**Background**

We build complete garden machines for a large manufacturer, which sells them under its own name and reopens the price with us every year. It wants a battery-powered robotic mulching mower for large private lawns. The mower works alone inside a buried boundary wire, leaves the clippings on the lawn and returns to an existing dock. This is a premium product, but its cost must be able to fall from year to year.

**Goals**

- Cut a swath of at least 260 mm.
- Cut at any height from 25 to 50 mm, in steps of 5 mm or less, set by hand.
- Drive at 0.4 m/s or more and climb a 40 percent slope.
- Mow for 2.5 hours on a charge at a mean draw of 78 W.
- Let the owner change the blade without tools.
- Let the owner steer the mower from its control panel while walking behind it.

**Constraints**

- Volume: 15,000 a year.
- Size: at most 820 x 600 x 300 mm. Mass: at most 15 kg, since one person carries it.
- Dock: two sprung contacts meet the nose 62 mm apart and 147 mm above the lawn, at 29 V nominal and up to 5 A.
- Safety: IEC 60335-2-107. Feet must be kept from the blade. The blade must stop within 2 s of a lift or a press on the stop control.
- Collisions: a push of 30 N from any side must be noticed, and a collision at full speed must do no damage.
- Environment: a whole season outdoors at 5 to 40 °C, in sun, rain and wet cuttings. The owner rinses the underside with a garden hose, and the electronics must stay dry.
- Price talks: bought parts should be available from more than one source, and assembly should need few special tools.

## Design

## What the slope and the battery ask

I take 13 kg as the design mass, or 128 N. On a 40 percent slope the weight pulls back with 47 N, and rolling in grass adds about 12 N. The wheels must push with 59 N.

At 78 W, 2.5 hours needs 195 Wh.

## Decisions

**1. Two driven wheels beside the blade, two casters ahead.** Four fixed wheels would scrub the turf at every turn. The axle lies 60 mm behind the blade. With the centre of mass near the blade and 120 mm up (an estimate), the drive wheels carry about 113 N uphill, so they need a grip of 59/113 = 0.52. An axle behind the whole deck, at 210 mm, would leave them about 74 N and need 0.8. At 60 mm, though, the casters keep only 5 to 6 N uphill, and a jerk could lift the nose with the blade turning. The axle must move back somewhat; how far has to be worked out from the weighed parts, and it costs grip.

**2. Wheels of 242 mm, so that the motors pass over the deck.** The axle is 121 mm up. The troughs for the 42 mm gearmotors reach down to 95 mm, and the deck's top is at 93 mm. With 160 mm wheels the gearboxes would hang to 59 mm, inside the deck. The wheels are PP, with two staggered rows of 20 lugs.

**3. Geared brushless drives.** Each wheel needs 59/2 x 0.121 = 3.6 Nm. The gearmotor gives 6 Nm rated and 12 Nm peak at 36 rpm, through 100:1. A hub motor without gears would have to make the full torque itself.
- The 12 mm axle (stainless 303) sees 16 x 12,000/(π x 8.9³) = 87 MPa of shear at peak torque, counting only the round core inside its flats.
- It runs in two 6901 bearings. They sit 11 mm apart, and the wheel 17 mm outside the outer one. With 64 N upward and 47 N sideways at the tread, on a slope taken across, that bearing carries at most 64 x 28/11 + 47 x 121/11 = 680 N, under half of its static rating of about 1.4 kN.
- At 12 Nm the flats would press on PP with about 48 MPa, above its yield. A sintered hexagon hub, 20 mm across flats, lowers that to about 11 MPa.

**4. One rigid blade, driven directly.** Two 145 mm rotors would need 8,000 rpm for the same tip speed, and a second motor. One 290 mm blade at 4,000 rpm reaches 61 m/s.
- The motor gives 0.44 Nm, or 185 W. Shut in its cup, it can't hold that for long; mowing should take about 50 W.
- The blade is cranked 12 mm downward. Centrifugal pull tries to flatten it with about 7.5 Nm. On a plain 31 x 2 mm section (21 mm³) that is 360 MPa, so the blade is hardened C45 with a pressed rib in each arm.
- It reverses, so it has four edges and its hand nut is latched by two spring pawls. Two pins on the carrier take the torque.

**5. A comb in front of the blade.** Eight fingers at 36 mm pitch are meant to let grass in and keep feet out. Their tips hang 11 mm below the blade.

**6. Only the mowing unit moves for height.** Raising the chassis on its wheels would lift most of 13 kg; the deck, motor and blade weigh about 2.7 kg. The motor's cup slides on an 8 mm rod beside a helical cam. One knob turn of 315 degrees gives 40 mm in 15 settings, 2.9 mm apart. The weight turns the cam back with 26 N x 7.3 mm = 0.19 Nm; the sprung ball holds 0.21 Nm even without friction.

**7. A hood that floats on four posts.** A front bumper strip with switches would notice neither a lift nor a push from behind. Here coil springs carry the hood, about 4 N/mm together, and Hall switches read magnets through the sealed lid. They open after 4 mm lengthwise (16 N) and 6 mm sideways (24 N). A collision brings ½ x 13 x 0.46² = 1.4 J; two rubber buffers take most of it over the last 3.5 mm of the hood's 10 mm. Lifting the hood raises sprung plungers by up to 10 mm and opens the lift switches.

**8. One sealed tub and lid.** Separate sealed boxes would need glands or sealed connectors for every lead between them. The tub is PP-GF30, the lid PP. Between them lies a sponge cord squeezed by a third, under 24 screws with sealing washers. A clamped bellows closes the gap round the moving cup. The caster pins enter the tub through bearings whose own rubber seals keep out splashes, not a hose. So a lip seal of 12 x 19 x 5 mm sits between the two bearings of each pin, on a stainless spacer packed with grease. The lower bearing stays outside it, as wet as those in the caster wheels. The hood is ASA, for the sun.

**9. A pack of 8 x 3 cells.** Eight in series give 28.8 V. Three in parallel, of 2.5 Ah each, give 24 x 3.6 x 2.5 = 216 Wh. Cells of 2.2 Ah in the same size would give 190 Wh, 5 Wh too little. Two in parallel would give 144 Wh; four would add 0.35 kg and 20 mm of height. The pack lies in the nose and plugs itself in from below.

**10. Stopping and steering.** The stop switch has two channels: one clears the latch of the motor power, the other tells the controller. The control panel lifts out of a recess where magnets hold it. A hand 0.8 m above the lead's socket and 0.7 m behind it is 1.06 m away. A coiled lead with 18 turns of 19 mm, about 1.1 m of wire, would be pulled straight. This one has 24 turns, about 1.4 m, in a trough 138 mm long.

## Leads

- The leads of the motors and the boundary coils end in plugs on the main board at the tail. Those of the lid's switches first join one loom, which plugs in there too.
- The blade motor's leads loop through a notch in the cup's rim, with slack for 40 mm of travel.
- The leads of hood and panel each plug into a sealed socket in the lid.

## Making, at 15,000 a year

- **Injection moulding:** hood, tub, lid, deck, wheels and most small pieces. The volume pays for moulds. Walls are mostly 2 to 3 mm, with draft; the cup's sliding face has none, so its mould splits lengthwise.
- **Die casting, then boring or reaming:** bearing housings and caster arms, in A380.
- **Turning and milling:** wheel axles.
- **Cold heading:** caster pins.
- **Sintering:** wheel hubs, one constant section.
- **Pressing, hardening, grinding:** the blade.
- **Die cutting:** flat gaskets.
- **Stamping:** cell strips and charging contacts.
- **Coiling:** springs. **Pressing in silicone:** the keypad.
- **Bought:** motors with gearboxes, cells, bearings, seals, switches, display, screws.

## Assembly and service

1. Weld the cells into a block, wire it and close the pack.
2. Fit casters, gearmotors, guide rod, drum and boards to the tub.
3. Lower the cup with its motor and the cam.
4. Equip the lid, plug in its loom while it is held over the tub, and screw it down.
5. Insert the battery from below and close its cover with six screws.
6. Fit bellows, deck, carrier with disc, blade and nut.
7. Fit wheels, stop button, knob and hood mounts.
8. Equip the hood, plug in its lead and press it onto the four posts. Lay in the panel.

The hood pulls off by hand, one corner after another, with the chassis held down. The battery comes out without opening the main seal.

## Check against the brief

| Target | Verdict |
|---|---|
| Swath 260 mm | Met: 290 mm |
| Height 25 to 50 mm, steps up to 5 mm | Met: 20 to 60 mm, 2.9 mm steps |
| 0.4 m/s | Met at 29 V: 0.46 m/s. Missed below about 29 x 0.4/0.456 = 25.4 V, or 3.2 V a cell; the gear ratio must come down somewhat |
| 40 percent slope | Torque met: 3.6 of 6 Nm. Hold of the nose missed: 5 to 6 N on the casters, until the axle moves back. Grip to be tested |
| 2.5 h at 78 W | Met when new and fully charged: 216/78 = 2.8 h. With a tenth of its capacity lost, by age or at 5 °C, the pack is down to 2.5 h; a greater loss needs larger cells |
| Blade change by hand | To be tested; about 2.5 Nm to undo |
| Steering from behind | To be tested; 1.4 m of wire for a reach of 1.06 m |
| 820 x 600 x 300 mm | Met: 730 x 540 x 270 mm, also with the hood shifted |
| 15 kg | Not shown: 13 kg is my design mass, and the parts must be weighed. Carrying by the tail handle missed, until straps secure the hood |
| Dock | Contacts 62 mm apart, 147 mm up: met. Full charge open: it takes 8 x 4.2 = 33.6 V. The buyer must name the dock's highest voltage; if that is below 33.6 V, the mower needs a step-up converter, which it lacks. Docking and 5 A charging to be tested |
| Push of 30 N | 16 to 24 N by estimate on the level; to be tested. On a slope the hood's weight can add to that: to be worked out, and the springs softened if it passes 30 N |
| Full-speed collision | To be tested |
| Blade stop in 2 s, safety standard, foot guard | To be tested |
| Season outdoors, hose | To be tested |
| Cost, second sources, assembly tools | Not costed. Second sources not shown; they must be sought, first for the motors. The pack needs spot and ultrasonic welders, the breather a heat sealer |

Weak spots that stay open:
- The blade motor sits in a closed cup without a fan, so long heavy cutting ends in reduced current from 90 °C. How soon, on a day of 40 °C, has to be measured and put to the buyer; to last longer, the cup must shed more heat.
- There is no mechanical brake. Shorted windings slow the wheels, but the mower may creep on a slope. Whether the gearmotors alone hold 47/2 x 0.121 = 2.8 Nm a wheel at 40 percent, with the power off, is to be tested. Only if they don't must each get a brake, for which the deck's bellows now leave too little room.
- At the lowest setting the comb is 9 mm above the lawn and will touch bumps. If the fingers don't stand that, they must be stiffer, or shorter if the foot test allows.
- Lifted by the tail handle, the two rear snap cups may hold up to 55 N each. They let go at about 115 N, which leaves a factor of two, and a hard jerk can use that up. Two straps from hood to chassis, each sized for the whole weight with a jerk, must catch it; they make the hood slower to take off. Their anchors and length have to be worked out: they must leave the hood its 10 mm of play each way, and a hand must reach their hooks with the hood on.

The model that follows has neither the straps nor the new axle position nor the lower gear ratio yet. Please don't release it before all three are in and the hold on a slope is tested.

design.py (build123d, millimetres) builds the pieces and their assembly, and ends with product, the parts list, where each made piece names the folder of its shop programs. Its other words: bodies: what moves as one, the first standing still; joins: how the copies of a body hold; joints: a tree, each at 0 in the pose drawn; stops: copies that meet at the end of a range; loops: pins that close a linkage; couples: gears, screws, belts and cables; followers: pushed along until they touch; rolls: how it runs on the floor; springs: their two ends; cables: drawn only; order: each copy with the way it comes from, and how far; show: about six seconds of the product at work; along: threaded on before the wire is fixed; slings: cloth or cord fast to two bodies; bends: pressed aside as the other moves; yearly: how many are made in a year; spec: the ratings, loads, sizes and flows of such a product; drives: what moves each axis; tools: tool points with their payload. Part 1 of 4:

FILE: design.py
"""Robotic mulching mower, 730 x 540 x 270. The blade axis is x = y = 0, the nose points to -y, the lawn is z = 0."""

import math
from functools import cache

from build123d import *


CUT, KEEP = Mode.SUBTRACT, Mode.INTERSECT
SIDES = (-1, 1)
WALL, THIN = 3, 2.5  # walls of the large and the small mouldings
GATE_SUNK = 0.8  # a flat of this depth takes the gate's vestige on a rim that fits in another piece
COVE, THIN_COVE = WALL / 2, 1.2  # the radius of inside corners between walls
SHUT_OFF = 3.5  # degrees of lean on an edge where the halves of the mould shut on each other
PILOT = {2.2: 1.7, 2.9: 2.3, 3.5: 2.8, 4.2: 3.4, 4.8: 3.9}  # cored holes for thread-forming screws
PASS = {2.9: 3.3, 3.5: 4, 4.2: 4.7, 4.8: 5.3}  # their clearance holes

# Hood, top panel and bumpers. Plans are the right half, from nose to tail; a third number is a corner radius.
PLAN = [(0, -385), (75, -376), (142, -348), (199, -296), (235, -230), (256, -154), (270, -66), (273, 30), (267, 130), (254, 190), (234, 232), (212, 270), (186, 290), (162, 307), (126, 325), (69, 341), (0, 347)]
BUMPER_Z, LIP_Z, HEM_Z, HEM_INSET = 55, 58.4, 100, 4  # lower edge of the bumpers, top of their lip, lower edge of the hood, and how far it lies inside the plan
SKIRT = [(100, 100, 0), (125, 135, 1.5), (150, 170, 4.5), (175, 205, 15), (205, 240, 38), (245, 285, 74)]  # height at nose, height at tail, drawn in by
ROOF_X = (0, 58, 116, 174, 232, 290)
ROOF = {-410: (146, 143, 133, 116, 90, 56), -310: (189, 186, 177, 160, 132, 95), -210: (219, 216, 209, 193, 164, 122), -110: (240, 239, 234, 220, 189, 140), -10: (253, 253, 251, 241, 209, 153),
        90: (254, 254, 253, 245, 215, 158), 190: (240, 240, 237, 228, 201, 149), 290: (205, 204, 201, 191, 169, 130), 390: (146, 145, 142, 134, 117, 90)}  # heights of the roof over ROOF_X
FENDER = [(166, 0), (166, 108, 20), (194, 142, 22), (236, 144, 60), (275, 133), (275, 0)]  # x and radius about the axle
FENDER_PLAN = [(150, -110, 5), (255, -110, 5), (261, 40, 300), (256, 140, 200), (226, 225, 5), (150, 225, 5)]
SHOULDER_R, ARCH_R, ARCH_X = 32, 132, 212
OPENING = [(30, 14, 30), (100, 112, 150), (134, 215, 150), (135, 380, 5)]  # round the controls and the rear handle
HANDLE_Z, COLLAR_H = 136, 16  # the opening's lower edge at the tail, and the depth of its collar under the roof
PANEL = [(0, -316, 300), (92, -296, 40), (152, -170, 400), (176, -72, 100), (172, 124, 6), (128, 112, 14), (42, -10, 40)]
PANEL_SCREWS = [(82, -255), (132, -120), (148, 70)]
PANEL_T, PANEL_WELL = 2.4, 17
COMB_CELL, COMB_CELLS = 46, [(0, -190), (0, -144), (0, -98), (0, -52), (40, -167), (40, -121), (40, -75), (80, -144), (80, -98), (80, -52)]
HOOD_RIBS = [((127, -356), (127, -300)), ((180, -322), (150, -278)), ((198, -300), (176, -276)), ((216, -276), (196, -264)), ((228, -250), (160, -246)), ((240, -222), (215, -212)),
             ((252, -168), (185, -162)), ((258, -135), (190, -122)), ((222, 262), (190, 228)), ((174, 300), (163, 240)), ((96, -368), (90, -342)), ((246, -196), (222, -190))]
HOOD_DRAINS = (135, -250)
HOOD_SPRUE, SPRUE_HOLE = (0, -19), 7  # under the panel
FRONT_TABS, REAR_TABS = [(54, -380), (158, -334), (226, -244), (258, -137)], [(196, 282), (74, 339)]
TAB_W = 13
BUMPER_ENDS, REAR_END_LEAN = ((270, -66), (254, 190)), 6  # the rear bumper's end leans away from the wheel's lugs
REAR_GUSSETS = [((222, 206), (222, 254)), ((230, 210), (234, 232))]  # from the screw's tower to the wall
TEETH = [(75, -376), (142, -348), (199, -296), (235, -230), (256, -154)]  # steps in the front bumper's face
BUMPER_SCREWS = {"nose": (0, -371.5, 99), "front": (247, -86, 138), "rear": (229, 203, 143)}  # x, y and the boss's underside
PORT_W, PORT_H, PORT_Z = 197, 43, 141  # the oval charging port
GUARD, GUARD_Z = [(72, -372), (71, -349, 2), (31, -356, 2), (30, -330, 24)], 153.5  # the shelf behind the port, over the leads: half round, with a wing each side
CONTACT_X, CONTACT_Y, CONTACT_Z, CONTACT_W, CONTACT_H, CONTACT_T = 31, -371, 147, 32, 12, 0.8

GRIP = 0.16  # interference of press fits in mouldings, on the diameter

# Chassis
FLOOR_Z, RIM_Z, RIM_SLOPE = 110, 150, 0.05  # the tub's underside; its rim, which rises toward the tail
TUB = [(0, -330, 26), (27, -354, 9), (78, -349, 150), (130, -324, 150), (172, -283, 7), (156, -272, 6), (156, -227, 6), (186, -226, 30), (209, -192, 40), (209, -6, 8), (202, 4, 8),
       (202, 110, 8), (209, 120, 8), (209, 158, 13), (189, 158, 5), (189, 206, 6), (208, 208, 12), (208, 230, 14), (154, 268, 6), (153, 285, 18), (78, 316, 280), (0, 325, 280)]
LEDGE_X, LEDGE_Z = 192, 126
BULGE, BULGE_Z = [(178, 6, 5), (201.4, 6, 5), (201.4, 105, 6), (156, 105, 24), (166, 62, 60)], 76  # under each wheel's gearbox
TUB_SPRUE, TUB_SPRUE_D = (176, 45), 6  # on one bulge, over the deck
CORNER, CORNER_Z = [(138, 158, 22), (230, 158), (230, 300), (154, 270), (154, 206), (138, 206, 10)], 131  # the ribbed rear corners
EAR = [(153, 207.5), (207, 208.5, 12), (207, 229.5, 13), (153, 267)]
SOCKET_AT, FRONT_SOCKET = (166, 182), (135, -246)
TAIL_STEP, TAIL_Z, TAIL_X, TAIL_R = [(0, 268, 250), (170, 206), (170, 340)], 118, 150, 12  # the tail's underside lies higher, and is rounded at both sides
TAIL_SLIT = ((72, 314.5), (85, 311))
NOSE_PAD, NOSE_Z, VENT_AT = [(38, -308, 3), (56, -347.5, 3), (29, -350, 3), (0, -326, 30)], 104, (-27, -326)
MEMBRANE_D, MEMBRANE_Z = 22, 110  # the breather, on a ring over the vent
WELLS = [(163, -211, 134), (122, 166, 152)]  # x, y and the top of the large screw wells
SMALL_WELLS = [(45, -311, 130), (45, -292, 131), (150, -5, 146), (0, 222, 158)]
RIM_SCREWS = [(129, -303, FLOOR_Z), (195, -120, LEDGE_Z), (195, -18, LEDGE_Z), (194, 126, FLOOR_Z), (190, 222, CORNER_Z), (138, 272, TAIL_Z), (0, 309, TAIL_Z)]  # from above, along the seal: x, y and the tub's underside there
BULGE_DENT, NOSE_DENT = (191, 10.5), (34, -347)
GROOVE_OUT, GROOVE_IN, GROOVE_Z, SEAL_T = -2.3, 4, 3.2, 4.8  # the lid's groove, from the tub's plan and rim; it squeezes the sponge cord by a third
BONDED_SEAL, BONDED_T = {2.9: 6.4, 3.5: 7.2, 4.8: 9}, 1  # under the screws that pass through a sealed wall
LID_DECK = 12  # above the rim
HUMPS = [([(56, -268, 16), (56, -100, 5)], 186), ([(62, -126, 30), (98, -50, 60), (98, 130, 5)], 222)]  # over battery and blade motor
CROWN, CROWN_Z = [(24, 30, 24), (84, 120, 130), (116, 218, 120), (116, 296, 24), (0, 318, 220)], 238  # the lid's top, which stands in the hood's opening
SLOPE_Y, SLOPE = 184, 19  # from here it falls toward the tail
COVER, COVER_T = [(41, -294, 10), (57, -284, 3), (72, -289, 7), (75, -272, 8), (72, -264, 8), (72, -78, 10)], 2.5
COVER_SCREWS, COVER_DENTS = [(65, -279), (62, -172), (62, -92)], (34, -280)
REBATE_W, REBATE_H, COVER_WALL = 6, 11, 2.4  # round the bay's mouth; the cover's wall stands in it, and stiffens the cover
COVER_SEAL, FOAM_SQUEEZE, GASKET_COVE = (5, 4), 0.35, 0.8  # land and thickness of the sponge ring on the rebate's floor, and the radius beside it

# Battery, 8 in series by 3 in parallel
PACK_Y, CELL_D, CELL_L, CELL_PITCH, SERIES, PARALLEL, CELL_Z = -172, 18.4, 65, 19.8, 8, 3, 123
PACK_W, PACK_L, PACK_H, PACK_WALL, FRAME_X, STRIP_T = 84, 164, 63, 2, 20, 0.2
BAY_W, BAY_L, BAY_R, BAY_TOP, SENSE_Z = PACK_W + 4, PACK_L + 4, 5, 178, 169.5
MODULE_SIZE, MODULE_Z, SHIELD_SIZE, END_TAB = (5, 144, 44), 118, (154, 48, 0.5), (6, 4)  # the protection module lies on a shield over the strips
PACK_PLUG, PLUG_W, PLUG_L, PLUG_H, SOCKET_WALL, SOCKET_H = (-33, -106), 8, 16, 11, 1.6, 13  # the pack plugs itself in as it is pushed home

# Drive wheels
AXLE_Y, AXLE_Z, TRACK = 60, 121, 475
TREAD_R, LUG_R, LUGS, WHEEL_IN, WHEEL_OUT = 116, 121, 20, -19.5, 18.5
FACE_X, FLANGE_W, FLANGE_H, FLANGE_T = 203, 74, 50, 6  # the tub's flat face and the bearing housing on it
GASKET_T, STAND_OFF, STAND_OFF_D = 1.25, 1, 7.4  # the housing stands on four feet, which leave its gasket squeezed by a fifth
FLANGE_SCREWS, GEAR_PCD, GEAR_D, GEAR_L, WHEEL_MOTOR_L, GEAR_RATIO = (29, 17), 36, 42, 52, 58, 100
AXLE_D, AXLE_FLATS, COLLAR_D, HUB_AF, HUB_L = 12, 9, 15, 20, 13  # for BEARING 6901, 12 x 24 x 6
SOCKET_FLATS = AXLE_FLATS - 0.1  # at the end that goes into the gearbox's socket
AXLE_STEPS = {"start": -8, "journal": 2, "collar": 8, "collar end": 13, "seal": 19.5, "nose": 26, "flats": 27, "pin": 43, "end": 47}  # from the gearbox's face
CLIP_GROOVE, CLIP_T = 7, 0.9  # DIN6799 7

# Casters
SWIVEL_AT, TRAIL, CASTER_R, CASTER_W, TYRE_W, CASTER_TURNS = (103, -247), 22, 45, 48, 10, (0, 3)
DISH_R, PIN_D, PIN_SEAT, PIN_HEAD = 46, 8, 8.08, (13, 2.5)  # pins for BEARING 608, 8 x 22 x 7
ARM_LEG = [(2.5, 85, 13.5), (12, 71, 13), (20, 58, 11.5), (TRAIL, CASTER_R, 9)]  # y, z and half width
STEM_Z, STEM_SPAN, HUB_SPAN, ARM_Z, ARM_X = 112, 26, 30, 96, -36
STEM_SEAL, STEM_SEAL_Z = (12, 19, 5), STEM_Z + 7.5  # a lip seal on the stem's spacer, between the bearings, keeps the hose's water out of the tub

# Mowing unit, at the highest of its 15 settings
CUT_Z, LIFT, LEVELS = 60, 40, 15
DECK_TOP, DECK_RIM, DECK_R, ROOF_R, DECK_LIP = 93, 51, 187, 157, 84
DECK_FRONT = [(0, -213, 72), (98, -170, 74), (156, -190, 10), (215, -150), (215, 220)]
FINGERS = [(18, -203, -189, -166), (54, -186.5, -174, -159), (90, -174, -158, -142), (126, -177, -159, -122)]  # x, front of the root, front and back of the tip
FINGER_W, FINGER_Z = 17.5, 49
DECK_SCREW_R, DECK_SCREW_ANGLES = 51, (-14, 106, 226)
BLADE_L, BLADE_W, BLADE_T, BLADE_ANGLE, SEAT_Z, CRANK = 290, 31, 2, 33, 72, (58, 96)
EDGE_FROM, EDGE_ANGLE, EDGE_LAND, BLADE_PIN_R, BLADE_PIN_D, SPINDLE_D = 100, 25, 0.3, 50, 8, 10
DISC_R, DISC_HOLE_R, CARRIER_Z, PAWL_ANGLE = 149, 50, 77, 42
NUT_R, NUT_H, HEX_AF, NUT_HOLE, NUT_THREAD = 32, 14, 17, 11, 8.5  # DIN 917 M10 cap nut
NUT_GROOVE_D, NUT_GROOVE = 16, (-7.5, -5)  # round its hexagon; the star nut is moulded into it, and so can't slide off
DISC_T, TONGUE_FROM, DISC_TONGUE, DOG_T, DOG_TO = 2.2, 36, 28, 2.6, 56  # the disc's two tongues lie between dogs on the carrier
MOTOR_D, MOTOR_L, MOTOR_PCD, LIMITER_D, WASHER_T = 68, 72, 45, 6, 0.8  # its screws bear through washers on steel sleeves in the cup's floor
CUP_R, CUP_FLOOR, CUP_RIM, DRUM_TOP, DRUM_SCREW_R = 62, 96.5, 211, 174, 76
MOTOR_SEAL, KNOB_SEAL, PIN_SEAL, SEAL_SQUEEZE = (58, 2), (13.5, 2), (3, 1), 0.22  # O-rings, bore and cord
ROD_AT, ROD_D, ROD_L, ROD_SEAT, SLEEVE_D, SLEEVE_BORE, SLEEVE_Z = (0, 82), 8, 114, 10, 13, 8.1, (166, 212)  # the cup's guide, close to the cam that lifts it and shut in between tub and lid
KNOB_Y, KNOB_R, KNOB_TURN, KNOB_Z, KNOB_TOP = 140, 32, 315, 239.5, 256
RAMP_R, RAMP_Z, RAMP_T, CAM_FOOT, CAM_TOP, DETENT_R, DETENT_Z = (38, 47), 193, 4, 140, 218, 17, 245.2
NOTCH_DEPTH, NOTCH_SLOPE, DETENT_D = 2.3, 40, 6

# Stop button and console
STOP_Y, STOP_W, STOP_L, STOP_FLOOR, STOP_TOP = 64, 62, 40, 230, 249
HINGE_Y, HINGE_Z, HINGE_D, HINGE_W, TRUNNION_L = 94, 235.5, 4.6, 36, 5  # the button swings on two trunnions at the end of its tongue
KEEPER_Y, KEEPER_T, KEEPER_SCREW = 93, 4, 31  # the bar that shuts them in
SWITCH_W, SWITCH_H, BUSH_D, BUSH_TOP, SWITCH_TRAVEL, SWITCH_SEAL = 18, 12, 12, 7, 4, (12, 1.5)  # it opens after 1.5 of its travel
CONSOLE_Y, CONSOLE_W, CONSOLE_L, CONSOLE_SUNK, CONSOLE_H, CONSOLE_LEAN = 252, 176, 108, 18, 11, 22
CONSOLE_SCREWS, SCREEN_AT, SCREEN_W, SCREEN_L = (70, 36), (-20.5, 0), 86, 65  # the aperture, round a 4.2 inch active area of 84.8 x 63.6
DISPLAY_W, DISPLAY_L, DISPLAY_Z, WINDOW_LAP = 91, 77, 3.2, 3  # the 4.2 inch module on its four feet
KEYS = [(50, -20), (50, 2), (39, -9), (61, -9), (34, 22), (48, 22), (62, 22)]  # direction pad; mow, back, confirm
RAIN_PINS, CONSOLE_LEAD, TROUGH_Z, TROUGH_LEAD, DRAIN_W = [(42, 37), (54, 37)], (-64, -18), 179.5, (50, 229), 14
LEAD_TURNS, LEAD_PITCH = 24, 3.2  # the console's coiled lead lies close-wound in the trough, and reaches one who walks behind the mower
CONSOLE_GAP, CONSOLE_SEAL = 1, (3, 1.5)  # between its shells; width and thickness of the foam there
GATE_BAY, GATE_PAD = (5, 1.6), 1.2  # half width and depth of the foam's step round the shells' gates, and how much wider their rims are there
CATCH_AT, CATCH_D, CATCH_H, CATCH_SKIN, CATCH_LEAD = (45, 20), 10, 5, 1.3, 1.5  # the magnets that hold it in its recess

# Hood mounts
MOUNTS = [(128, -218, 123), (162, 181, 146)]  # x, y and the floor of the well
WELL_D, WELL_H, CAP_SCREW, HOOD_LIFT, HOOD_SHIFT = 32.6, 31, 24.5, 10, 10
FLEX_Z, FLEX_L, BALL_H, BALL_D = 4, 26, 62, 10
CUP_WALL, CUP_MOUTH, CUP_SEAT, CUP_SCREW = 1.5, 9.6, 3, 11  # a snap cup comes off its ball at about 115 N, four times its share of the chassis's weight
CUP_SLITS, CUP_SLIT_W, CUP_SLIT_Z = 4, 1.2, 0.8  # they part its wall into fingers, and end round above the ball's centre
BUMP_AT, MAGNET_Z, SENSOR_ARM, SENSOR_PIN, SENSOR_PIN_D = (70, -20), 225, (-12, 21), 12, 2.5
BUMP_BIAS = 2.5  # one switch lies ahead of its magnet and one behind, so the first to open, after 4 mm, tells which end was hit
BUFFER_AT, BUFFER_D, BUFFER_H, BUFFER_POST, BUFFER_GAP = (40, -75), 31, 12, 14, 6.5  # two rubber rings, each in a cell of the honeycomb, take the 1.2 J of a collision over the last 3.5 mm

# Springs: outside diameter and wire
DETENT_COIL, STOP_COIL, LIFT_COIL = (5.7, 0.9), (25, 1.4), (30.2, 1.4)

# Boards and leads
MAIN_AT, MAIN_W, MAIN_L, MAIN_Z, MAIN_SCREWS, BOARD_T = (0, 246), 220, 96, 129, [(104, -42), (104, 42), (30, -42), (30, 42)], 1.6
COIL_AT, COIL_W, COIL_L, COIL_Z, COIL_SCREW = (96, -304), 50, 28, 124, 20
CHARGE_SOCKET, LEAD_HOLE, LEAD_D = (84, -160, 158), 12, 3  # the hood's and the console's leads each plug into a sealed socket in the lid
SPLICE_AT, SPLICE_SCREWS = (0, -78, 211), (10, -11)  # where the lid's leads join its loom
FORKS = {"stop": (14, -10, 3), "console": (30, -10, 3), "roof": (46, -10, 2.5), "rear": (88, 110, 2.5), "front": (92, -134, 2.5)}  # under the lid: x, y and the lead that is pressed in
SOCKETS = {"battery": (52, -36), "charge": (76, -38), "lid": (64, 42), "blade": (-62, -38), "blade hall": (-85, -38), "right wheel": (-101, -6), "right hall": (-101, 14), "left wheel": (101, -6), "left hall": (101, 14),
           "right coil": (-101, -24), "left coil": (101, -24)}  # on the main board
COIL_SOCKET = (0, 9)


def tan(angle):
    return math.tan(math.radians(angle))


def polar(r, angle, at=(0, 0)):
    return at[0] + r * math.cos(math.radians(angle)), at[1] + r * math.sin(math.radians(angle))


def whole(half):
    """A closed plan from its right half."""
    return [*half, *((-p[0], *p[1:]) for p in reversed(half) if p[0])]


def pair(points):
    """Each place on the left and on the right."""
    return [(s * p[0], *p[1:]) for p in points for s in (SIDES if p[0] else (1,))]


def handed(plan, side):
    return [(side * p[0], *p[1:]) for p in plan]


def oblong(x0, x1, y0, y1, r=0):
    return [(x0, y0, r), (x1, y0, r), (x1, y1, r), (x0, y1, r)]


def contour(plan, inset=0, z=0):
    """A polygon with round corners, moved inward by inset."""
    spots = [Vector(p[0], p[1], z) for p in plan]
    way = math.copysign(1, sum(a.cross(b).Z for a, b in zip(spots, spots[1:] + spots[:1])))
    corners = []
    for k, p in enumerate(spots):
        a, b = (p - spots[k - 1]).normalized(), (spots[(k + 1) % len(spots)] - p).normalized()
        turn = math.atan2(a.cross(b).Z, a.dot(b))
        left = Vector(0, 0, 1).cross(a + b).normalized()
        p = p + left * (way * inset / math.cos(turn / 2))
        if len(plan[k]) < 3 or not plan[k][2]:
            corners.append([p])
            continue
        r = max(plan[k][2] - way * inset * math.copysign(1, turn), 0.3)
        leg = r * abs(math.tan(turn / 2))
        corners.append([p - a * leg, p + left * math.copysign(r / math.cos(turn / 2) - r, turn), p + b * leg])
    edges = []
    for c, d in zip(corners, corners[1:] + corners[:1]):
        edges += [Edge.make_three_point_arc(*c)] if len(c) > 1 else []
        edges.append(Edge.make_line(c[-1], d[0]))
    return Wire(edges)


def prism(plan, z0, z1, draft=1, inset=0):
    """The plan at z0, drawn to z1; it narrows on the way by the draft."""
    return Solid.make_loft([contour(plan, inset, z0), contour(plan, inset + abs(z1 - z0) * tan(draft), z1)], ruled=True)


def peg(at, d, z0, z1, draft=0.6):
    """A boss or a cored hole: diameter d at z0, narrowing toward z1."""
    h, seat = abs(z1 - z0), Plane((at[0], at[1], z0), x_dir=(1, 0, 0), z_dir=(0, 0, z1 - z0))
    return Solid.make_cone(d / 2, d / 2 - h * tan(draft), h, seat) if draft else Solid.make_cylinder(d / 2, h, seat)


def rib(a, b, t, z0, z1, draft=0.6):
    """A wall from a to b, t thick at its free edge z0 and growing toward its root z1."""
    n = Vector(b[1] - a[1], a[0] - b[0]).normalized() * (t / 2)
    return prism([(p[0] + s * n.X, p[1] + s * n.Y) for p, s in ((a, 1), (b, 1), (b, -1), (a, -1))], z0, z1, -draft)


def eased(solid, z, r=COVE):
    """With the rim of its flat end at z rounded."""
    return solid.fillet(r, solid.edges().filter_by_position(Axis.Z, z - 0.01, z + 0.01))


def coved(solid, z, r=COVE, way=1):
    """What stands on the level z (1) or hangs from it (-1), and runs into a thin foot there with a radius."""
    stem = solid.split(Plane((0, 0, z), z_dir=(0, 0, way)))
    rim = stem.faces().sort_by(Axis.Z)[0 if way > 0 else -1].outer_wire()
    foot = Solid.extrude(Face(rim.offset_2d(r + 0.3)), (0, 0, -0.5 * way))
    both = (stem + foot).solid()
    return both.fillet(r, [e for e in both.edges() if rim.distance_to(e.position_at(0.5)) < 0.01])


def slab(x0, x1, y0, y1, z0, z1):
    return Solid.make_box(abs(x1 - x0), abs(y1 - y0), abs(z1 - z0), Plane((min(x0, x1), min(y0, y1), min(z0, z1))))


def turned(profile, inset=0):
    """A profile of (radius, z, corner radius) turned about z."""
    return Solid.revolve(Plane.XZ * Face(contour(profile, inset)), 360, Axis.Z)


def plate(frame, profile, t, rise=0, root=1):
    """A rib in the frame's x-z plane. It is t thick at its free edge and grows toward its root, above (1) or below (-1); rise is that edge's slope."""
    height = [root * (z - rise * x) for x, z in profile]
    sides = [[frame.from_local_coords((x, s * (t / 2 + (h - min(height)) * tan(0.55)), z)) for (x, z), h in zip(profile, height)] for s in SIDES]
    rims = [[sides[0][k - 1], sides[0][k], sides[1][k], sides[1][k - 1]] for k in range(len(profile))]
    return Solid(Shell([Face(Wire.make_polygon(p)) for p in sides + rims])).fix()


def both_sides(half):
    """A piece from its right half."""
    skin = Shell([f for f in half.faces() if max(abs(v.X) for v in (*f.vertices(), f.position_at(0.5, 0.5))) > 1e-3])
    return Solid(Shell([*skin.faces(), *skin.mirror(Plane.YZ).faces()])).fix()


# ---- Hood, panel and bumpers ----


@cache
def plan_curve():
    return Edge.make_spline([Vector(*p) for p in whole(PLAN)], periodic=True)


def station(share):
    """The frame on the plan, that share of the way round from the nose: x points inward, z up."""
    point, along = plan_curve().position_at(share % 1), plan_curve().tangent_at(share % 1)
    if share % 0.5 == 0:
        point, along = Vector(0, point.Y), Vector(along.X, 0)
    return Plane(point, x_dir=(-along.Y, along.X, 0), z_dir=(0, 0, 1))


@cache
def share_of(point):
    return min((k / 4000 for k in range(-2000, 2000)), key=lambda s: (plan_points()[round(s * 4000)] - Vector(*point)).length)


@cache
def plan_points():
    return plan_curve().positions([k / 4000 for k in range(4000)])


@cache
def skirt(depth):
    """The outlines, level by level, of the right half of all that lies inside the hood's flanks, depth under the skin."""
    nose, tail, side = PLAN[0][1], PLAN[-1][1], PLAN[6][0]
    frames, rings = [station(k / 60) for k in range(31)], []
    for k, (front, back, drawn) in enumerate(SKIRT):
        low, high = SKIRT[max(k - 1, 0)], SKIRT[min(k + 1, len(SKIRT) - 1)]
        inset = HEM_INSET + depth * math.hypot(1, (high[2] - low[2]) / (high[0] - low[0]))
        spots = [f.origin + f.x_dir * inset for f in frames]
        spots = [(round(p.X * (1 - drawn / side), 6), p.Y - drawn * (2 * p.Y - nose - tail) / (tail - nose)) for p in spots]
        points = [Vector(x, y, front + (back - front) * (y - nose) / (tail - nose) - (k == 0) * depth) for x, y in spots]
        ways = [Vector(points[1].X, 0, 0), *((b - a) / 2 for a, b in zip(points, points[2:])), Vector(-points[-2].X, 0, 0)]
        arcs = [Edge.make_spline(points[i:i + 6], [ways[i], ways[i + 5]], parameters=list(range(6)), scale=False) for i in range(0, 30, 5)]
        rings.append(Wire([*arcs, Edge.make_line(points[-1], points[0])]))
    return rings


@cache
def roof_face():
    rows = [[Vector(s * ROOF_X[k], y, heights[k]) for s, ks in ((-1, range(5, 0, -1)), (1, range(6))) for k in ks] for y, heights in ROOF.items()]
    return Face.make_surface_from_array_of_points(rows, tol=0.5, min_deg=3, max_deg=3)


@cache
def under_roof(depth):
    return Solid.extrude(roof_face().translate((0, 0, -depth)), (0, 0, -260))


def roof_z(x, y):
    return round(roof_face().find_intersection_points(Axis((x, y, 0), (0, 0, 1)))[0][0].Z, 1)


def across(side):
    """The frame whose z runs out along the axle."""
    return Plane((0, AXLE_Y, AXLE_Z), x_dir=(0, side, 0), z_dir=(side, 0, 0))


def fender(depth):
    barrel = Solid.revolve(Face(contour([(p[0], p[1] or -depth, *p[2:]) for p in FENDER], depth)), 180, Axis.X).moved(Location((0, AXLE_Y, AXLE_Z)))
    body = (barrel & prism(FENDER_PLAN, HEM_Z, 280, 1, depth)).solid()
    flank = prism(FENDER_PLAN, HEM_Z, 280, 1, depth).shell()
    rim = [e for e in body.edges() if all(flank.distance_to(p) < 0.01 and barrel.shell().distance_to(p) < 0.01 for p in e.positions([0.3, 0.7])) and e.center().Z > AXLE_Z + 1]
    return body.fillet(COVE, rim) if depth == WALL else body


@cache
def dome(depth):
    body = (Solid.make_loft(skirt(depth)) & under_roof(1.05 * depth)).solid()
    roof = body.faces().filter_by(GeomType.PLANE, reverse=True).sort_by(Axis.Z)[-1]
    return body.fillet(SHOULDER_R - depth, [e for e in roof.edges() if e.center().X > 1])


@cache
def hood_body(depth):
    """The hood's right half as a solid, depth under its skin; the panel's bed is sunk into it."""
    bed = prism(whole(PANEL), 300, 150, 0.6, -1.3 - depth) - under_roof(PANEL_T + depth)
    return dome(depth) - bed + fender(depth)


def wheel_arch():
    # Round above, with sides that lean for the mould
    r, foot = ARCH_R - 2, -60
    half = lambda z: 2 + r * math.hypot(1, tan(SHUT_OFF)) - (z - 2) * tan(SHUT_OFF)
    return across(1) * prism(whole([(half(foot), foot), (half(ARCH_R), ARCH_R, r)]), ARCH_X, 310, 0)


def hood_opening():
    return prism(whole(OPENING), 260, HANDLE_Z, 1.5, -2)


def oval(inset=0, draft=1):
    """The charging port's outline, narrowing inward."""
    y0, y1 = PLAN[0][1] - 35, PLAN[0][1] + 50
    shrunk = abs(y1 - y0) * tan(draft)
    return Solid.make_loft([Wire([Edge.make_ellipse(PORT_W / 2 - i, PORT_H / 2 - i, Plane((0, y, PORT_Z), x_dir=(1, 0, 0), z_dir=(0, -1, 0)))]) for y, i in ((y0, inset), (y1, inset + shrunk))], ruled=True)


def hood_drain():
    return peg(HOOD_DRAINS, 9.4, 215, 175)


def hood_rib(outer, inner):
    """A rib that runs up the skirt and on under the roof."""
    edge, a, b = station(share_of(outer)), Vector(*outer), Vector(*inner)
    along = (b - a).normalized()
    slant = along.dot(edge.x_dir)
    a += along * ((edge.origin - a).dot(edge.x_dir) / slant)
    knee, end = 17 / slant, (b - a).length
    high, top = roof_z(*tuple(a + along * knee)[:2]), roof_z(b.X, b.Y)
    return plate(Plane(a, x_dir=along, z_dir=(0, 0, 1)), [(5 / slant, HEM_Z + 3), (knee, high - 15), (end, top - 4.5), (end - 1, top + 8), (5 / slant, high + 8)], 1.2, (top - high) / (end - knee))


def cup_screws(mounts):
    """On the hood's bosses, each side of a snap cup."""
    return [(x + s * CUP_SCREW, y, z + BALL_H + CUP_SEAT) for x, y, z in mounts for s in SIDES]


def panel_well_z(at):
    return round(roof_z(*at)) - PANEL_WELL


def tongue(at, z, draft):
    return station(share_of(at)) * prism(oblong(HEM_INSET + 2.2, HEM_INSET + 4.8, -TAB_W / 2, TAB_W / 2), HEM_Z + 1, z, draft)


def round_root(wall, depth):
    """The room round a wall that hangs from the roof at that depth; the wall's root is rounded."""
    room = (under_roof(depth - 0.15) - wall).solid()
    return room.fillet(COVE + 0.5, [e for face in room.faces() for hole in face.inner_wires() for e in hole.edges()])


def honeycomb():
    """One cell is thicker and deeper: it stands round a buffer."""
    cell = lambda c, flats, z, draft, r=0: prism([(*polar(flats / math.sqrt(3), 60 * k, c), r) for k in range(6)], z, roof_z(*c) + 12, draft)
    rims = [cell(c, COMB_CELL + 1.3, roof_z(*c) - 26, -0.6) for c in COMB_CELLS]
    comb = rims[0].fuse(*rims[1:]).cut(*(cell(c, COMB_CELL - 1.3, roof_z(*c) - 26, 0.6) for c in COMB_CELLS), slab(-40, 0, -300, 0, 150, 300)) - under_roof(12)
    flats, low = BUFFER_D + 2 * BUFFER_GAP, HUMPS[1][1] + 3
    ring = cell(BUFFER_AT, flats + 2 * THIN + 2 * WALL, low, -0.6) - round_root(cell(BUFFER_AT, flats + 2 * THIN, low, -0.6, 2 + THIN), PANEL_T + WALL)
    room = (cell(BUFFER_AT, flats, low, 0.6, THIN) & under_roof(PANEL_T + WALL - 0.15)).solid()
    return comb + (ring - room.fillet(COVE + 0.5, room.faces().sort_by(Axis.Z)[-1].edges()))


@cache
def hood_half():
    with BuildPart() as half:
        add(hood_body(0))
        add(hood_body(WALL), mode=CUT)
        # Bosses for the screws of bumpers and snap cups; a socket for the magnet; wells for the panel's screws
        nose, *flanks = BUMPER_SCREWS.values()
        posts = [peg(b, 8.4, b[2], roof_z(*b[:2]) + 5, -0.6) - peg(b, PILOT[4.8], b[2], max(p.Z for p, _ in dome(WALL).find_intersection_points(Axis(b, (0, 0, 1)))) - 0.8) for b in flanks]
        sockets = [peg((x, y), 6.4, z, 260, -0.6) + rib((x, y - 8), (x, y + 8), 1.2, z + 3, 260) - peg((x, y), PILOT[2.9], z, 261) for x, y, z in cup_screws(MOUNTS)]
        sockets += [peg(BUMP_AT, 11.6, MAGNET_Z, 260, -0.6) - peg(BUMP_AT, 8.2, MAGNET_Z, MAGNET_Z + 3, 0) - peg(BUMP_AT, 6.8, MAGNET_Z, 261)]
        posts += [hood_rib(*r) for r in HOOD_RIBS] + [tongue(t, 135, -0.6) for t in FRONT_TABS + REAR_TABS]
        add([p & dome(WALL / 2) for p in posts] + [p & hood_body(WALL / 2) for p in sockets])
        sunk = [peg(p, 23, panel_well_z(p) - THIN, 270, -1) - round_root(peg(p, 17, panel_well_z(p) - THIN, 270, -1), PANEL_T + WALL) for p in PANEL_SCREWS] + [honeycomb()]
        collar = (prism(whole(OPENING), 260, 150, 1.5, -2 - 2 * WALL) & dome(WALL / 2)) - under_roof(COLLAR_H) - round_root(prism(whole(OPENING), 260, 120, 1.5, -2 - WALL), 1.05 * WALL)
        add([*(p & under_roof(PANEL_T + WALL / 2) for p in sunk), collar])
        add([*(tongue(t, HEM_Z - 17, 1) for t in FRONT_TABS + REAR_TABS), (peg(nose, 8.4, nose[2], 135, -0.6) + rib((0, -379), (0, -375), 4, HEM_Z + 1, 135)) & slab(0, 9, -390, -360, 90, 140)])
        wells = [eased(peg(p, 12, panel_well_z(p), 270, -1), panel_well_z(p)) + peg(p, PASS[4.2], panel_well_z(p) - 4, panel_well_z(p) + 1, 0) for p in PANEL_SCREWS]
        add([wheel_arch(), hood_opening(), oval(), *wells, hood_drain(), peg(nose, PILOT[4.8], nose[2], nose[2] + 17)], mode=CUT)
    return half.part


def make_hood():
    return both_sides((hood_half() - peg(HOOD_SPRUE, SPRUE_HOLE, 240, 260, 0)).solid())


def make_top_panel():
    with BuildPart() as panel:
        add(prism(whole(PANEL), 150, 300, 0.6, 0.4))
        add(under_roof(PANEL_T - 0.05), mode=CUT)
        add([peg(p, 8, panel_well_z(p), 270, -0.6) for p in pair(PANEL_SCREWS)])
        add(under_roof(0), mode=KEEP)
        add([peg(p, PILOT[4.2], panel_well_z(p), panel_well_z(p) + PANEL_WELL - 3.5) for p in pair(PANEL_SCREWS)], mode=CUT)
    return panel.part


def band(section, first, last, count, lean=0):
    """A section of (inset, z) led along the plan. Its first end leans by that angle, for draft."""
    frames = [station(first + (last - first) * k / count) for k in range(count + 1)]
    rings = [Plane.XZ * contour(section(k / count) if callable(section) else section) for k in range(count + 1)]
    rings[0] = rings[0].rotate(Axis((0, 0, LIP_Z), (1, 0, 0)), lean)
    return Solid.make_loft([f * ring for f, ring in zip(frames, rings)])


BUMPER_SECTION = [(3.6, HEM_Z), (3, LIP_Z), (3.1, BUMPER_Z, 3), (11.9, BUMPER_Z, 2), (12, LIP_Z), (6.2, LIP_Z), (5.6, HEM_Z)]


def standing(plan, top, inset=0):
    """It stands on the bumper's lip, and narrows both ways from there."""
    return prism(plan, LIP_Z, top, 0.6, inset) + prism(plan, LIP_Z, BUMPER_Z + 0.5, 2, inset)


def sheath(at):
    """The pocket that takes one of the hood's tongues, with the lip swelling round it, and the window through it."""
    frame, half = station(share_of(at)), TAB_W / 2
    swell = standing([(9, -half - 20), (16, -half - 5, 4), (16, half + 5, 4), (9, half + 20)], LIP_Z + 1.5)
    return frame * (standing(oblong(4.6, 14.6, -half - 3.2, half + 3.2, 1.6), HEM_Z - 1) + swell), frame * prism(oblong(5.3, 12.4, -half - 0.9, half + 0.9), HEM_Z + 1, BUMPER_Z - 1, 0.6)


def screw_tower(at):
    """A well under the hood's boss, tied to the wall by a rib, and its bore."""
    frame = station(share_of(at[:2]))
    x, y, z = frame.to_local_coords(Vector(*at))
    tower = peg((x, y), 17, LIP_Z, z) + standing([(4.8, y - 9), (x + 9, y - 9, 8.5), (x + 9, y + 9, 8.5), (4.8, y + 9)], LIP_Z + 2) + rib((5.1, y), (x - 6.5, y), 1.4, HEM_Z - 2, LIP_Z + 1)
    return frame * tower, frame * (peg((x, y), 12.2, BUMPER_Z - 1, z - WALL) + peg((x, y), PASS[4.8], z - 5, z + 1, 0))


def bumper_end(at, way, lean=1):
    """Trims a bumper's end, with draft: the tailward (-1) or the noseward (1) one."""
    plan = oblong(-10, 25, *sorted((0, 30 * way)))
    return station(share_of(at)) * (prism(plan, LIP_Z, HEM_Z + 1, -lean) + prism(plan, LIP_Z, BUMPER_Z - 1, -1))


def gusset(root, at):
    end = station(share_of(at)).from_local_coords((5, 0, 0))
    return rib(root, (end.X, end.Y), 1.4, HEM_Z - 4, LIP_Z)


def tooth(tip, root):
    """One step of the front bumper's face: it swells from its root to its tip."""
    swell = lambda f: [(1.2 + 2.8 * f, HEM_Z - 0.4), (0.5 + 2.8 * f, LIP_Z), (4.4, BUMPER_Z + 1), (5, LIP_Z), (4.8, HEM_Z - 0.4)]
    return band(swell, share_of(tip), share_of(root), 4, 1)


@cache
def front_bumper_half():
    fittings = [*(sheath(t) for t in FRONT_TABS), screw_tower(BUMPER_SCREWS["front"]), screw_tower(BUMPER_SCREWS["nose"])]
    with BuildPart() as half:
        add(band(BUMPER_SECTION, 0, share_of(BUMPER_ENDS[0]) + 0.003, 12))
        add([tooth(tip, root) for tip, root in zip(TEETH, [*TEETH[1:], (267, -90)])])
        add([solid & slab(0, 300, -400, 0, 0, 200) for solid, _ in fittings])
        add([bumper_end(BUMPER_ENDS[0], -1), *(hollow for _, hollow in fittings)], mode=CUT)
    return half.part


@cache
def rear_bumper_half():
    fittings = [*(sheath(t) for t in REAR_TABS), screw_tower(BUMPER_SCREWS["rear"])]
    with BuildPart() as half:
        add(band(BUMPER_SECTION, share_of(BUMPER_ENDS[1]) - 0.003, 0.5, 16))
        add([*(solid for solid, _ in fittings), *(gusset(*g) for g in REAR_GUSSETS)])
        add([bumper_end(BUMPER_ENDS[1], 1, REAR_END_LEAN), *(hollow for _, hollow in fittings)], mode=CUT)
    return half.part


def make_front_bumper():
    return both_sides(front_bumper_half())


def make_rear_bumper():
    return both_sides(rear_bumper_half())


def facing_front(x=0, y=0, z=0):
    """The frame whose z points out of the nose."""
    return Plane((x, y, z), x_dir=(1, 0, 0), z_dir=(0, -1, 0))


@cache
def bezel_half():
    seat, wide, high = facing_front(0, CONTACT_Y, CONTACT_Z), CONTACT_X + CONTACT_W / 2 + 2, CONTACT_H / 2 + 1
    slot, legs = CONTACT_T / 2 - 0.03, [CONTACT_X + s * (CONTACT_W - CONTACT_T) / 2 for s in SIDES]
    with BuildPart() as half:
        add(oval(0.05) & dome(0.2))
        add((oval(2, 1.5) - dome(3.6)), mode=CUT)
        add(dome(6), mode=CUT)
        # A flat seat for the contacts, and the cone that centres the dock's plug
        add([(seat * prism(oblong(-5, wide + 2, -high - 2, high + 2, 3), -2.2, 8, -1)) & dome(4.2), ((seat * prism(oblong(-5, wide, -high, high, 2), 0, -12, -1)) & slab(0, 99, -400, -300, 0, 200)) - dome(5)])
        add(seat * prism(oblong(-5, wide, -high, high, 2), 0, 20, -1), mode=CUT)
        add(((seat * peg((0, -2), 23, -2, 6, 25)) & slab(0, 99, -400, -300, 0, 200)) - (dome(5.4) & slab(0, 99, -400, -300, 0, CONTACT_Z - high - 1)))
        add(prism(whole(GUARD), GUARD_Z - 3, GUARD_Z + 3, 0) & (facing_front(0, GUARD[0][1], GUARD_Z) * prism(oblong(-5, 80, -1.3, 1.3), 0, -50, 0.6)) & dome(5))
        add([seat * prism(oblong(x - 2.2, x + 2.2, -5, 5, 1), -1, -CONTACT_GRIP, 2) for x in legs])
        add([seat * peg((0, -2), 13, 7, 0.3, 10), *(seat * slab(x - slot, x + slot, -TAB / 2, TAB / 2, -14, 1) for x in legs)], mode=CUT)
    return half.part


def make_charging_bezel():
    return both_sides(bezel_half())


CONTACT_R, CONTACT_LEG, CONTACT_RISE, TAB = 1.6, 15, 2.4, 6.3  # the legs are 6.3 x 0.8 tabs for push-on terminals
CONTACT_GRIP, BARB, BARB_L = 4, 0.1, 1.2  # they are stitched into the bezel's slots, where their barbs bite
BARB_Z = CONTACT_RISE + CONTACT_GRIP / 2


def make_charging_contact():
    flat = CONTACT_W / 2 - CONTACT_T - CONTACT_R
    with BuildPart() as contact:
        with BuildSketch(Plane.XZ):
            with Locations((0, -CONTACT_LEG)):
                RectangleRounded(CONTACT_W, 2 * CONTACT_LEG, CONTACT_R + CONTACT_T)
                RectangleRounded(CONTACT_W - 2 * CONTACT_T, 2 * (CONTACT_LEG - CONTACT_T), CONTACT_R, mode=CUT)
            Rectangle(2 * CONTACT_W, 2 * CONTACT_LEG, mode=KEEP)
        extrude(amount=TAB / 2, both=True)
        with BuildSketch():
            RectangleRounded(2 * flat - 2, CONTACT_H, 2)
        extrude(amount=-CONTACT_T)
        barb = [(TAB / 2, -BARB_Z), (TAB / 2 + BARB, -BARB_Z), (TAB / 2, -BARB_Z - BARB_L)]
        add([Solid.extrude(Plane.YZ.offset(i * CONTACT_W / 2) * Face(contour(handed(barb, j))), (-i * CONTACT_T, 0, 0)) for i in SIDES for j in SIDES])
    return contact.part


# ---- Chassis ----

RIM = Plane((0, 0, RIM_Z), x_dir=(1, 0, 0), z_dir=(0, -RIM_SLOPE, 1))


def rim_z(y):
    return RIM_Z + RIM_SLOPE * y


def gear_face(side=1, x=FACE_X):
    return across(side).offset(x)


def flange_screws():
    return [(i * FLANGE_SCREWS[0], j * FLANGE_SCREWS[1]) for i in SIDES for j in SIDES]


def drum_screws():
    return [polar(DRUM_SCREW_R, a) for a in (45, 135, 225, 315)]


def main_screws():
    return [(MAIN_AT[0] + x, MAIN_AT[1] + y) for x, y in pair(MAIN_SCREWS)]


def coil_screws():
    return pair([(COIL_AT[0] + s * COIL_SCREW, COIL_AT[1]) for s in SIDES])


def plug_plan(grown=0):
    return oblong(-PLUG_W / 2 - grown, PLUG_W / 2 + grown, -PLUG_L / 2 - grown, PLUG_L / 2 + grown, 1.5 + grown)


def bay_plan():
    return oblong(-BAY_W / 2, BAY_W / 2, PACK_Y - BAY_L / 2, PACK_Y + BAY_L / 2, BAY_R)


def rim_screws():
    """x, y, the tub's underside, the top of its boss, and the seat on the lid."""
    return [(x, y, z, rim_z(y) - 0.3, rim_z(y) + LID_DECK + 2.4) for x, y, z in pair(RIM_SCREWS)]


def tub_walls(z, t):
    """The tub's plan from the level z to above its rim, t under the outer skin."""
    return prism(whole(TUB), z, 200 + t, -1, t - (z - FLOOR_Z - t) * tan(1))


def tub_pockets(t):
    """What hangs under the floor: the bulges for the gearboxes, the troughs for the motors, and the nose pad."""
    floor = FLOOR_Z + t
    below = [prism(handed(BULGE, s), BULGE_Z + t, floor + 5, -0.8, t + 0.1) for s in SIDES]
    below += [prism(handed(oblong(88, 197, AXLE_Y - 26, AXLE_Y + 26, 8), s), 95 + t, floor + 4, -2, t) for s in SIDES]
    return [*below, prism(whole([(x, y, max(r, t + 2)) for x, y, r in NOSE_PAD]), NOSE_Z + t, floor + 2, -10, t)]


def tub_steps():
    """The ledges and the rear corners, where the floor lies higher: plan and underside."""
    return [(handed(plan, s), z) for plan, z in ((oblong(LEDGE_X, 240, -260, 5), LEDGE_Z), (CORNER, CORNER_Z)) for s in SIDES]


def tub_tail(t):
    section = [(TAIL_X, TAIL_Z, TAIL_R), (TAIL_X + 0.4, CORNER_Z, 0 if t else THIN_COVE), (200, CORNER_Z), (200, RIM_Z)]
    return Solid.extrude(Plane.XZ.offset(-190) * Face(contour(whole(section), t)), (0, 170, 0))


def tub_recesses(t):
    """The bay, its rebate, the casters' dishes, and the sockets in them."""
    floor = FLOOR_Z + t
    return (prism(bay_plan(), FLOOR_Z - 1, BAY_TOP + t, 0.6, -t), prism(bay_plan(), FLOOR_Z - 1, floor + REBATE_H, 0.6, -t - REBATE_W),
            [peg(c, 2 * (DISH_R + t + 3), floor - 1, floor + 3, 60) for c in pair([SWIVEL_AT])], [peg(c, 21 + 2 * t, FLOOR_Z, floor + 5, 1) for c in pair([FRONT_SOCKET])])


def tub_wells(t):
    """Each screw well, its end, and the radius that the sealing washer leaves room for there."""
    kinds = ((WELLS, 26.5 + 1.8 * t, 100, 1.5, COVE), (SMALL_WELLS, 9.6 + 1.6 * t, 105, 0.6, 0.7))
    return [(peg(w, d, z, w[2] - WALL + t, draft), w[2] - WALL + t, r) for wells, d, z, draft, r in kinds for w in pair(wells)]


def tub_body():
    """The tub as a solid, with the inside corners of its underside rounded."""
    bay, rebate, dishes, sockets = tub_recesses(0)
    outline = tub_walls(FLOOR_Z, 0)
    below = [coved(p, FLOOR_Z, way=-1) & (outline + prism(whole(TUB), FLOOR_Z, BULGE_Z - 1, 0.6)) for p in tub_pockets(0)]
    flanks = prism(whole(TAIL_STEP), 100, CORNER_Z + 1) - tub_tail(0) - slab(TAIL_R - TAIL_X, TAIL_X - TAIL_R, 190, 350, 90, RIM_Z)
    hollows = [eased(prism(plan, 100, z), z) for plan, z in tub_steps()] + [eased(*well) for well in tub_wells(0)]
    hollows += [eased(prism(whole(TAIL_STEP), 100, TAIL_Z), TAIL_Z), *flanks.solids(), eased(bay, BAY_TOP), eased(rebate, FLOOR_Z + REBATE_H, GASKET_COVE), *dishes, *(eased(s, FLOOR_Z + 5) for s in sockets)]
    return outline.fuse(*below).cut(*hollows)


def tub_room():
    """What the wall shuts in; each level of the floor runs into the walls round it with a radius."""
    floor, (bay, rebate, dishes, sockets), wells = FLOOR_Z + WALL, tub_recesses(WALL), [well for well, *_ in tub_wells(WALL)]
    above = lambda z: eased(tub_walls(z + WALL, WALL), z + WALL)
    riser = lambda plan, z: coved(prism(plan, 100, z + WALL + 2, 1, -WALL), floor) - above(z)
    hollows = [*(riser(*step) for step in tub_steps()), riser(whole(TAIL_STEP), CORNER_Z) - (tub_tail(WALL) & above(TAIL_Z))]
    hollows += [coved(bay, floor + REBATE_H), *(coved(h, floor) for h in (rebate, *wells)), *dishes, *sockets]
    return above(FLOOR_Z).cut(*hollows).fuse(*(eased(p, p.bounding_box().min.Z).cut(*wells) for p in tub_pockets(WALL)))


def corner_ribs(side):
    """The ribs in a rear corner, round the hood mount's socket."""
    x, y = SOCKET_AT
    low, high = FLOOR_Z + 0.5, CORNER_Z + 1
    ring = lambda plan, z: prism(plan, z, high, -0.7) - prism(plan, z, high, 0.7, 1.6)
    ribs = [ring(EAR, low), ring(oblong(x - 8.5, x + 8.5, y - 6.5, y + 6.5, 6), low), peg((182, 194), 9, 126, high, -1) - peg((182, 194), 4, 126, high)]
    ribs += [rib(a, b, 1.4, low + 0.5, high) for a, b in (((x - 5, y - 4), (151, 157)), ((x - 5, y + 4), (151, 207)), ((153.5, 234), (188, 234)), ((153.5, 253), (172, 253)))]
    ribs += [rib(a, b, 1.4, 124, high) for a, b in (((x - 8, y), (137.5, y)), ((x + 8, y), (188.4, y)), ((182, 157), (182, 169)), ((188, 209), (188, 241)))]
    right = ribs[0].fuse(*ribs[1:])
    return right if side > 0 else right.mirror(Plane.YZ)


def gear_pockets(side):
    """What the slide forms in the flat face: the way for the gearmotor, the pilot holes and the slots between them."""
    holes = [peg((0, 0), GEAR_D + 1.2, 2, -9, 0.6)] + [peg(p, PILOT[4.2], 2, -12) for p in flange_screws()]
    holes += [prism(oblong(s * FLANGE_SCREWS[0] - 2.2, s * FLANGE_SCREWS[0] + 2.2, *span, 2), 2, -11) for s in SIDES for span in ((-12, 12), (BULGE_Z + 4 - AXLE_Z, -22))]
    return [gear_face(side) * h for h in holes]

def make_tub():
    floor, inner, board_bosses = FLOOR_Z + WALL, FLOOR_Z + WALL - 1, [(p, MAIN_Z, TAIL_Z if p[1] > MAIN_AT[1] else FLOOR_Z) for p in main_screws()] + [(p, COIL_Z, FLOOR_Z) for p in coil_screws()]
    with BuildPart() as tub:
        add(tub_body())
        add(tub_room(), mode=CUT)
        # The rim slopes; the battery bay stands above it
        add(RIM * slab(-300, 300, -450, 450, 0, 120) - slab(-60, 60, -270, -70, 0, 300), mode=CUT)
        add([corner_ribs(s) for s in SIDES])
        add([rib(polar(3, a, c), polar(11, a, c), 1.4, FLOOR_Z + 1, FLOOR_Z + 6) for c in pair([FRONT_SOCKET]) for a in (30, 150, 270)] + [peg(c, 8, FLOOR_Z + 0.5, FLOOR_Z + 6, -1) for c in pair([FRONT_SOCKET])])
        # Flat faces for the bearing housings, with columns behind them for the screws
        add([gear_face(s) * prism(oblong(-FLANGE_W / 2 - 1, FLANGE_W / 2 + 1, -FLANGE_H / 2 - 1, FLANGE_H / 2 + 0.5, 6), 0, -2.5, -1) for s in SIDES])
        add([prism(handed(oblong(FACE_X - 14, FACE_X - 2, y - 4.3, y + 4.3, 2), s), AXLE_Z + FLANGE_SCREWS[1] + 5, BULGE_Z + 2, -0.55) for s in SIDES for y in (AXLE_Y - FLANGE_SCREWS[0], AXLE_Y + FLANGE_SCREWS[0])])
        # Caster bosses with their gussets, the collar for the bellows, the height cam's post, the guide rod's seat, screw bosses and floor ribs
        bosses = [b for c in pair([SWIVEL_AT]) for b in (coved(peg(c, 28, floor + 1, STEM_Z + STEM_SPAN), floor + 3), peg(c, 28, floor + 1, STEM_Z))]
        brace = [(12, FLOOR_Z + 4), (43, FLOOR_Z + 4), (43, FLOOR_Z + 7.5), (12, FLOOR_Z + 23)]
        bosses += [plate(Plane((s * SWIVEL_AT[0], SWIVEL_AT[1], 0), x_dir=(*handed([polar(1, a)], s)[0], 0), z_dir=(0, 0, 1)), brace, 1.8, -0.5, -1) for s in SIDES for a in (-90, -35, 110, 195)]
        bosses += [coved(peg(ROD_AT, 14, inner, floor + ROD_SEAT), floor), coved(peg((0, 0), 2 * CUP_R + 9, inner - 1, FLOOR_Z - CUFF_L), FLOOR_Z, THIN_COVE, -1)]
        bosses += [coved(peg((0, KNOB_Y), 17, inner, CAM_FOOT), floor) + peg((0, KNOB_Y), 10, CAM_FOOT, CAM_FOOT + 10)]
        bosses += [peg(p, 9, inner, FLOOR_Z + 15) for p in drum_screws() + pair(COVER_SCREWS)]
        bosses += [peg(p, 7, low + WALL - 1, top) for p, top, low in board_bosses] + [peg((x, y), 9.6, top, low + WALL - 1, -0.6) for x, y, low, top, _ in rim_screws()]
        bosses += [rib(*handed(r, s), 1.8, FLOOR_Z + 9, inner) for s in SIDES for r in (((52, -160), (190, -160)), ((52, -110), (190, -110)), ((82, -30), (190, -30)), ((8, KNOB_Y), (200, KNOB_Y)))]
        add([*bosses, peg(VENT_AT, MEMBRANE_D + 0.2, NOSE_Z + WALL - 1, MEMBRANE_Z) - peg(VENT_AT, 18.4, MEMBRANE_Z, NOSE_Z)])
        holes = [h for s in SIDES for h in gear_pockets(s)]
        holes += [peg(c, STEM_SEAL[1] - GRIP, STEM_SEAL_Z + STEM_SEAL[2], STEM_Z + STEM_SPAN) + peg(c, STEM_SEAL[1] - GRIP, STEM_Z, STEM_SEAL_Z + STEM_SEAL[2], 0) + peg(c, 22 - GRIP, STEM_Z - 1, STEM_Z + 7, 0) + peg(c, 22 - GRIP, STEM_Z + STEM_SPAN - 7, 150, 0) for c in pair([SWIVEL_AT])]  # BEARING 608
        holes += [peg(ROD_AT, ROD_D + 0.3, FLOOR_Z + WALL + ROD_SEAT, FLOOR_Z + WALL), peg((0, 0), 2 * CUP_R + 2.4, FLOOR_Z + WALL, FLOOR_Z - 6, -1), peg((0, KNOB_Y), 11.5, FLOOR_Z, CAM_FOOT - 3) + peg((0, KNOB_Y), 4.5, FLOOR_Z, CAM_FOOT + 7)]
        holes += [peg(w, PASS[4.8], w[2] - 5, w[2] + 1, 0) for w in pair(WELLS)] + [peg(w, PASS[3.5], w[2] - 5, w[2] + 1, 0) for w in pair(SMALL_WELLS)]
        holes += [peg(p, PILOT[4.2], FLOOR_Z + 15, inner + 0.5) for p in drum_screws()] + [peg(p, PILOT[4.2], FLOOR_Z, FLOOR_Z + 13) for p in pair(COVER_SCREWS)]
        holes += [peg(p, PILOT[2.9], top, low + THIN) for p, top, low in board_bosses] + [peg((x, y), PILOT[4.8], top, low + WALL + 0.5, 0.5) for x, y, low, top, _ in rim_screws()]
        holes += [peg(p, 12, NOSE_Z - 1, NOSE_Z + 1, 5) for p in pair([NOSE_DENT])] + [rib(*handed(TAIL_SLIT, s), 3, TAIL_Z + 1, TAIL_Z - 1, 5) for s in SIDES]
        holes += [peg(p, 12, BULGE_Z - 1, BULGE_Z + 1, 5) & slab(-250, 250, p[1], p[1] + 9, 0, 99) for p in pair([BULGE_DENT])]
        holes += [peg(VENT_AT, 16, NOSE_Z - 1, NOSE_Z + 4, 0), Pos(*PACK_PLUG) * prism(plug_plan(SOCKET_WALL + 0.05), BAY_TOP - 1, BAY_TOP + 4, 0), *(peg(c, 5, FLOOR_Z, FLOOR_Z + 5) for c in pair([FRONT_SOCKET]))]
        add(holes, mode=CUT)
    return tub.part


def console_seat():
    return Plane((0, CONSOLE_Y, CROWN_Z - (CONSOLE_Y - SLOPE_Y) * tan(SLOPE)), x_dir=(1, 0, 0), z_dir=(0, tan(SLOPE), 1))


def console_plan():
    return oblong(-CONSOLE_W / 2, CONSOLE_W / 2, -CONSOLE_L / 2, CONSOLE_L / 2, 16)


def stop_plan():
    return oblong(-STOP_W / 2, STOP_W / 2, -STOP_L / 2, STOP_L / 2, 15)


def stop_well(t):
    """With the recess for the button's tongue, and the pockets for its trunnions."""
    x, r = HINGE_W / 2 + 0.5, HINGE_D / 2 + 0.15
    hinge = [prism(oblong(-x, x, STOP_Y, HINGE_Y + 4), STOP_FLOOR - t, 250, -1, -t), prism(oblong(-x - TRUNNION_L, x + TRUNNION_L, HINGE_Y - r, HINGE_Y + r), HINGE_Z - r - t, 250, -1, -t)]
    return prism(stop_plan(), STOP_FLOOR - t, 250, -1, -0.5 - t).translate((0, STOP_Y, 0)).fuse(*hinge)


def keeper_screws():
    return pair([(KEEPER_SCREW, KEEPER_Y)])


def catch_seats():
    """The upper faces of the lid's two magnets, under those of the console."""
    spots = [console_seat().from_local_coords((*p, -CONSOLE_SUNK)) for p in pair([CATCH_AT])]
    return [(p.X, p.Y, round(p.Z - CATCH_D / 2 * tan(SLOPE) - CATCH_SKIN, 1)) for p in spots]


def catch_pocket():
    """A magnet is pressed in past three barbs."""
    r, h = CATCH_D / 2, CATCH_H
    barb = turned([(r + 1, -h), (r - 0.05, -h), (r - 0.3, -h - 0.4), (r + 0.05, -h - CATCH_LEAD), (r + 1, -h - CATCH_LEAD)])
    return peg((0, 0), CATCH_D - 0.06, -h - CATCH_LEAD, 0).cut(*(barb & rib((0, 0), polar(r + 2, a), 1.2, -h - 2, 0, 0) for a in (30, 150, 270)))


def lid_body(t):
    """The lid above its flange as a solid, t under its skin."""
    foot = RIM * slab(-300, 300, -450, 450, 4 - 4 * t, 200)
    profile = [(-50, 100), (400, 100), (400, CROWN_Z - (400 - SLOPE_Y) * tan(SLOPE)), (SLOPE_Y, CROWN_Z, 40), (-50, CROWN_Z)]
    crown = prism(whole(CROWN), CROWN_Z, 130, -3, t) & Solid.extrude(Plane.YZ.offset(-150) * Face(contour(profile, t)), (300, 0, 0))
    crown = crown.solid().chamfer(4 - 0.6 * t, None, [e for e in crown.edges() if e.center().Z > 180 and abs(e.tangent_at(0.5).Z) < 0.6 and abs(e.center().X) + 100 * (e.geom_type != GeomType.LINE or e.center().Y < 40) > 1])
    humps = [prism(whole(plan), top - t, 125, -3, t) for plan, top in HUMPS]
    pad = peg(CHARGE_SOCKET, 26 - 2 * t, CHARGE_SOCKET[2] - t, CHARGE_SOCKET[2] - 10, -10)
    body = (RIM * prism(whole(TUB), -5 if t else 4, LID_DECK - t, 4, 5.8 if t else 3.8)) + (crown.fuse(*humps) & foot) + pad
    dents = [console_seat() * prism(console_plan(), 4, -CONSOLE_SUNK - t, CONSOLE_LEAN, -2 - 1.08 * t), stop_well(t)]
    # The trough for the console's lead; it drains to the tail, and the stop button's well to the nose
    y, half = TROUGH_LEAD[1], DRAIN_W / 2
    dents += [prism(oblong(-76, 62, y - 13, y + 13, 10), TROUGH_Z - t, 230, -1, -t), prism(oblong(-half, half, y, 340), TROUGH_Z - t, 230, -1, -t), prism(oblong(-4, 4, 22, STOP_Y), STOP_FLOOR - t, 250, -1, -t)]
    return body.cut(*dents)


def lid_underside(x, y):
    return round(min(p.Z for p, _ in lid_room().find_intersection_points(Axis((x, y, 0), (0, 0, 1))) if p.Z > rim_z(y) + 2), 1)


@cache
def lid_room():
    return lid_body(THIN)


def cap_screws():
    return [(m[0], m[1] + s * CAP_SCREW, m[2] + WELL_H) for m in pair(MOUNTS) for s in SIDES]
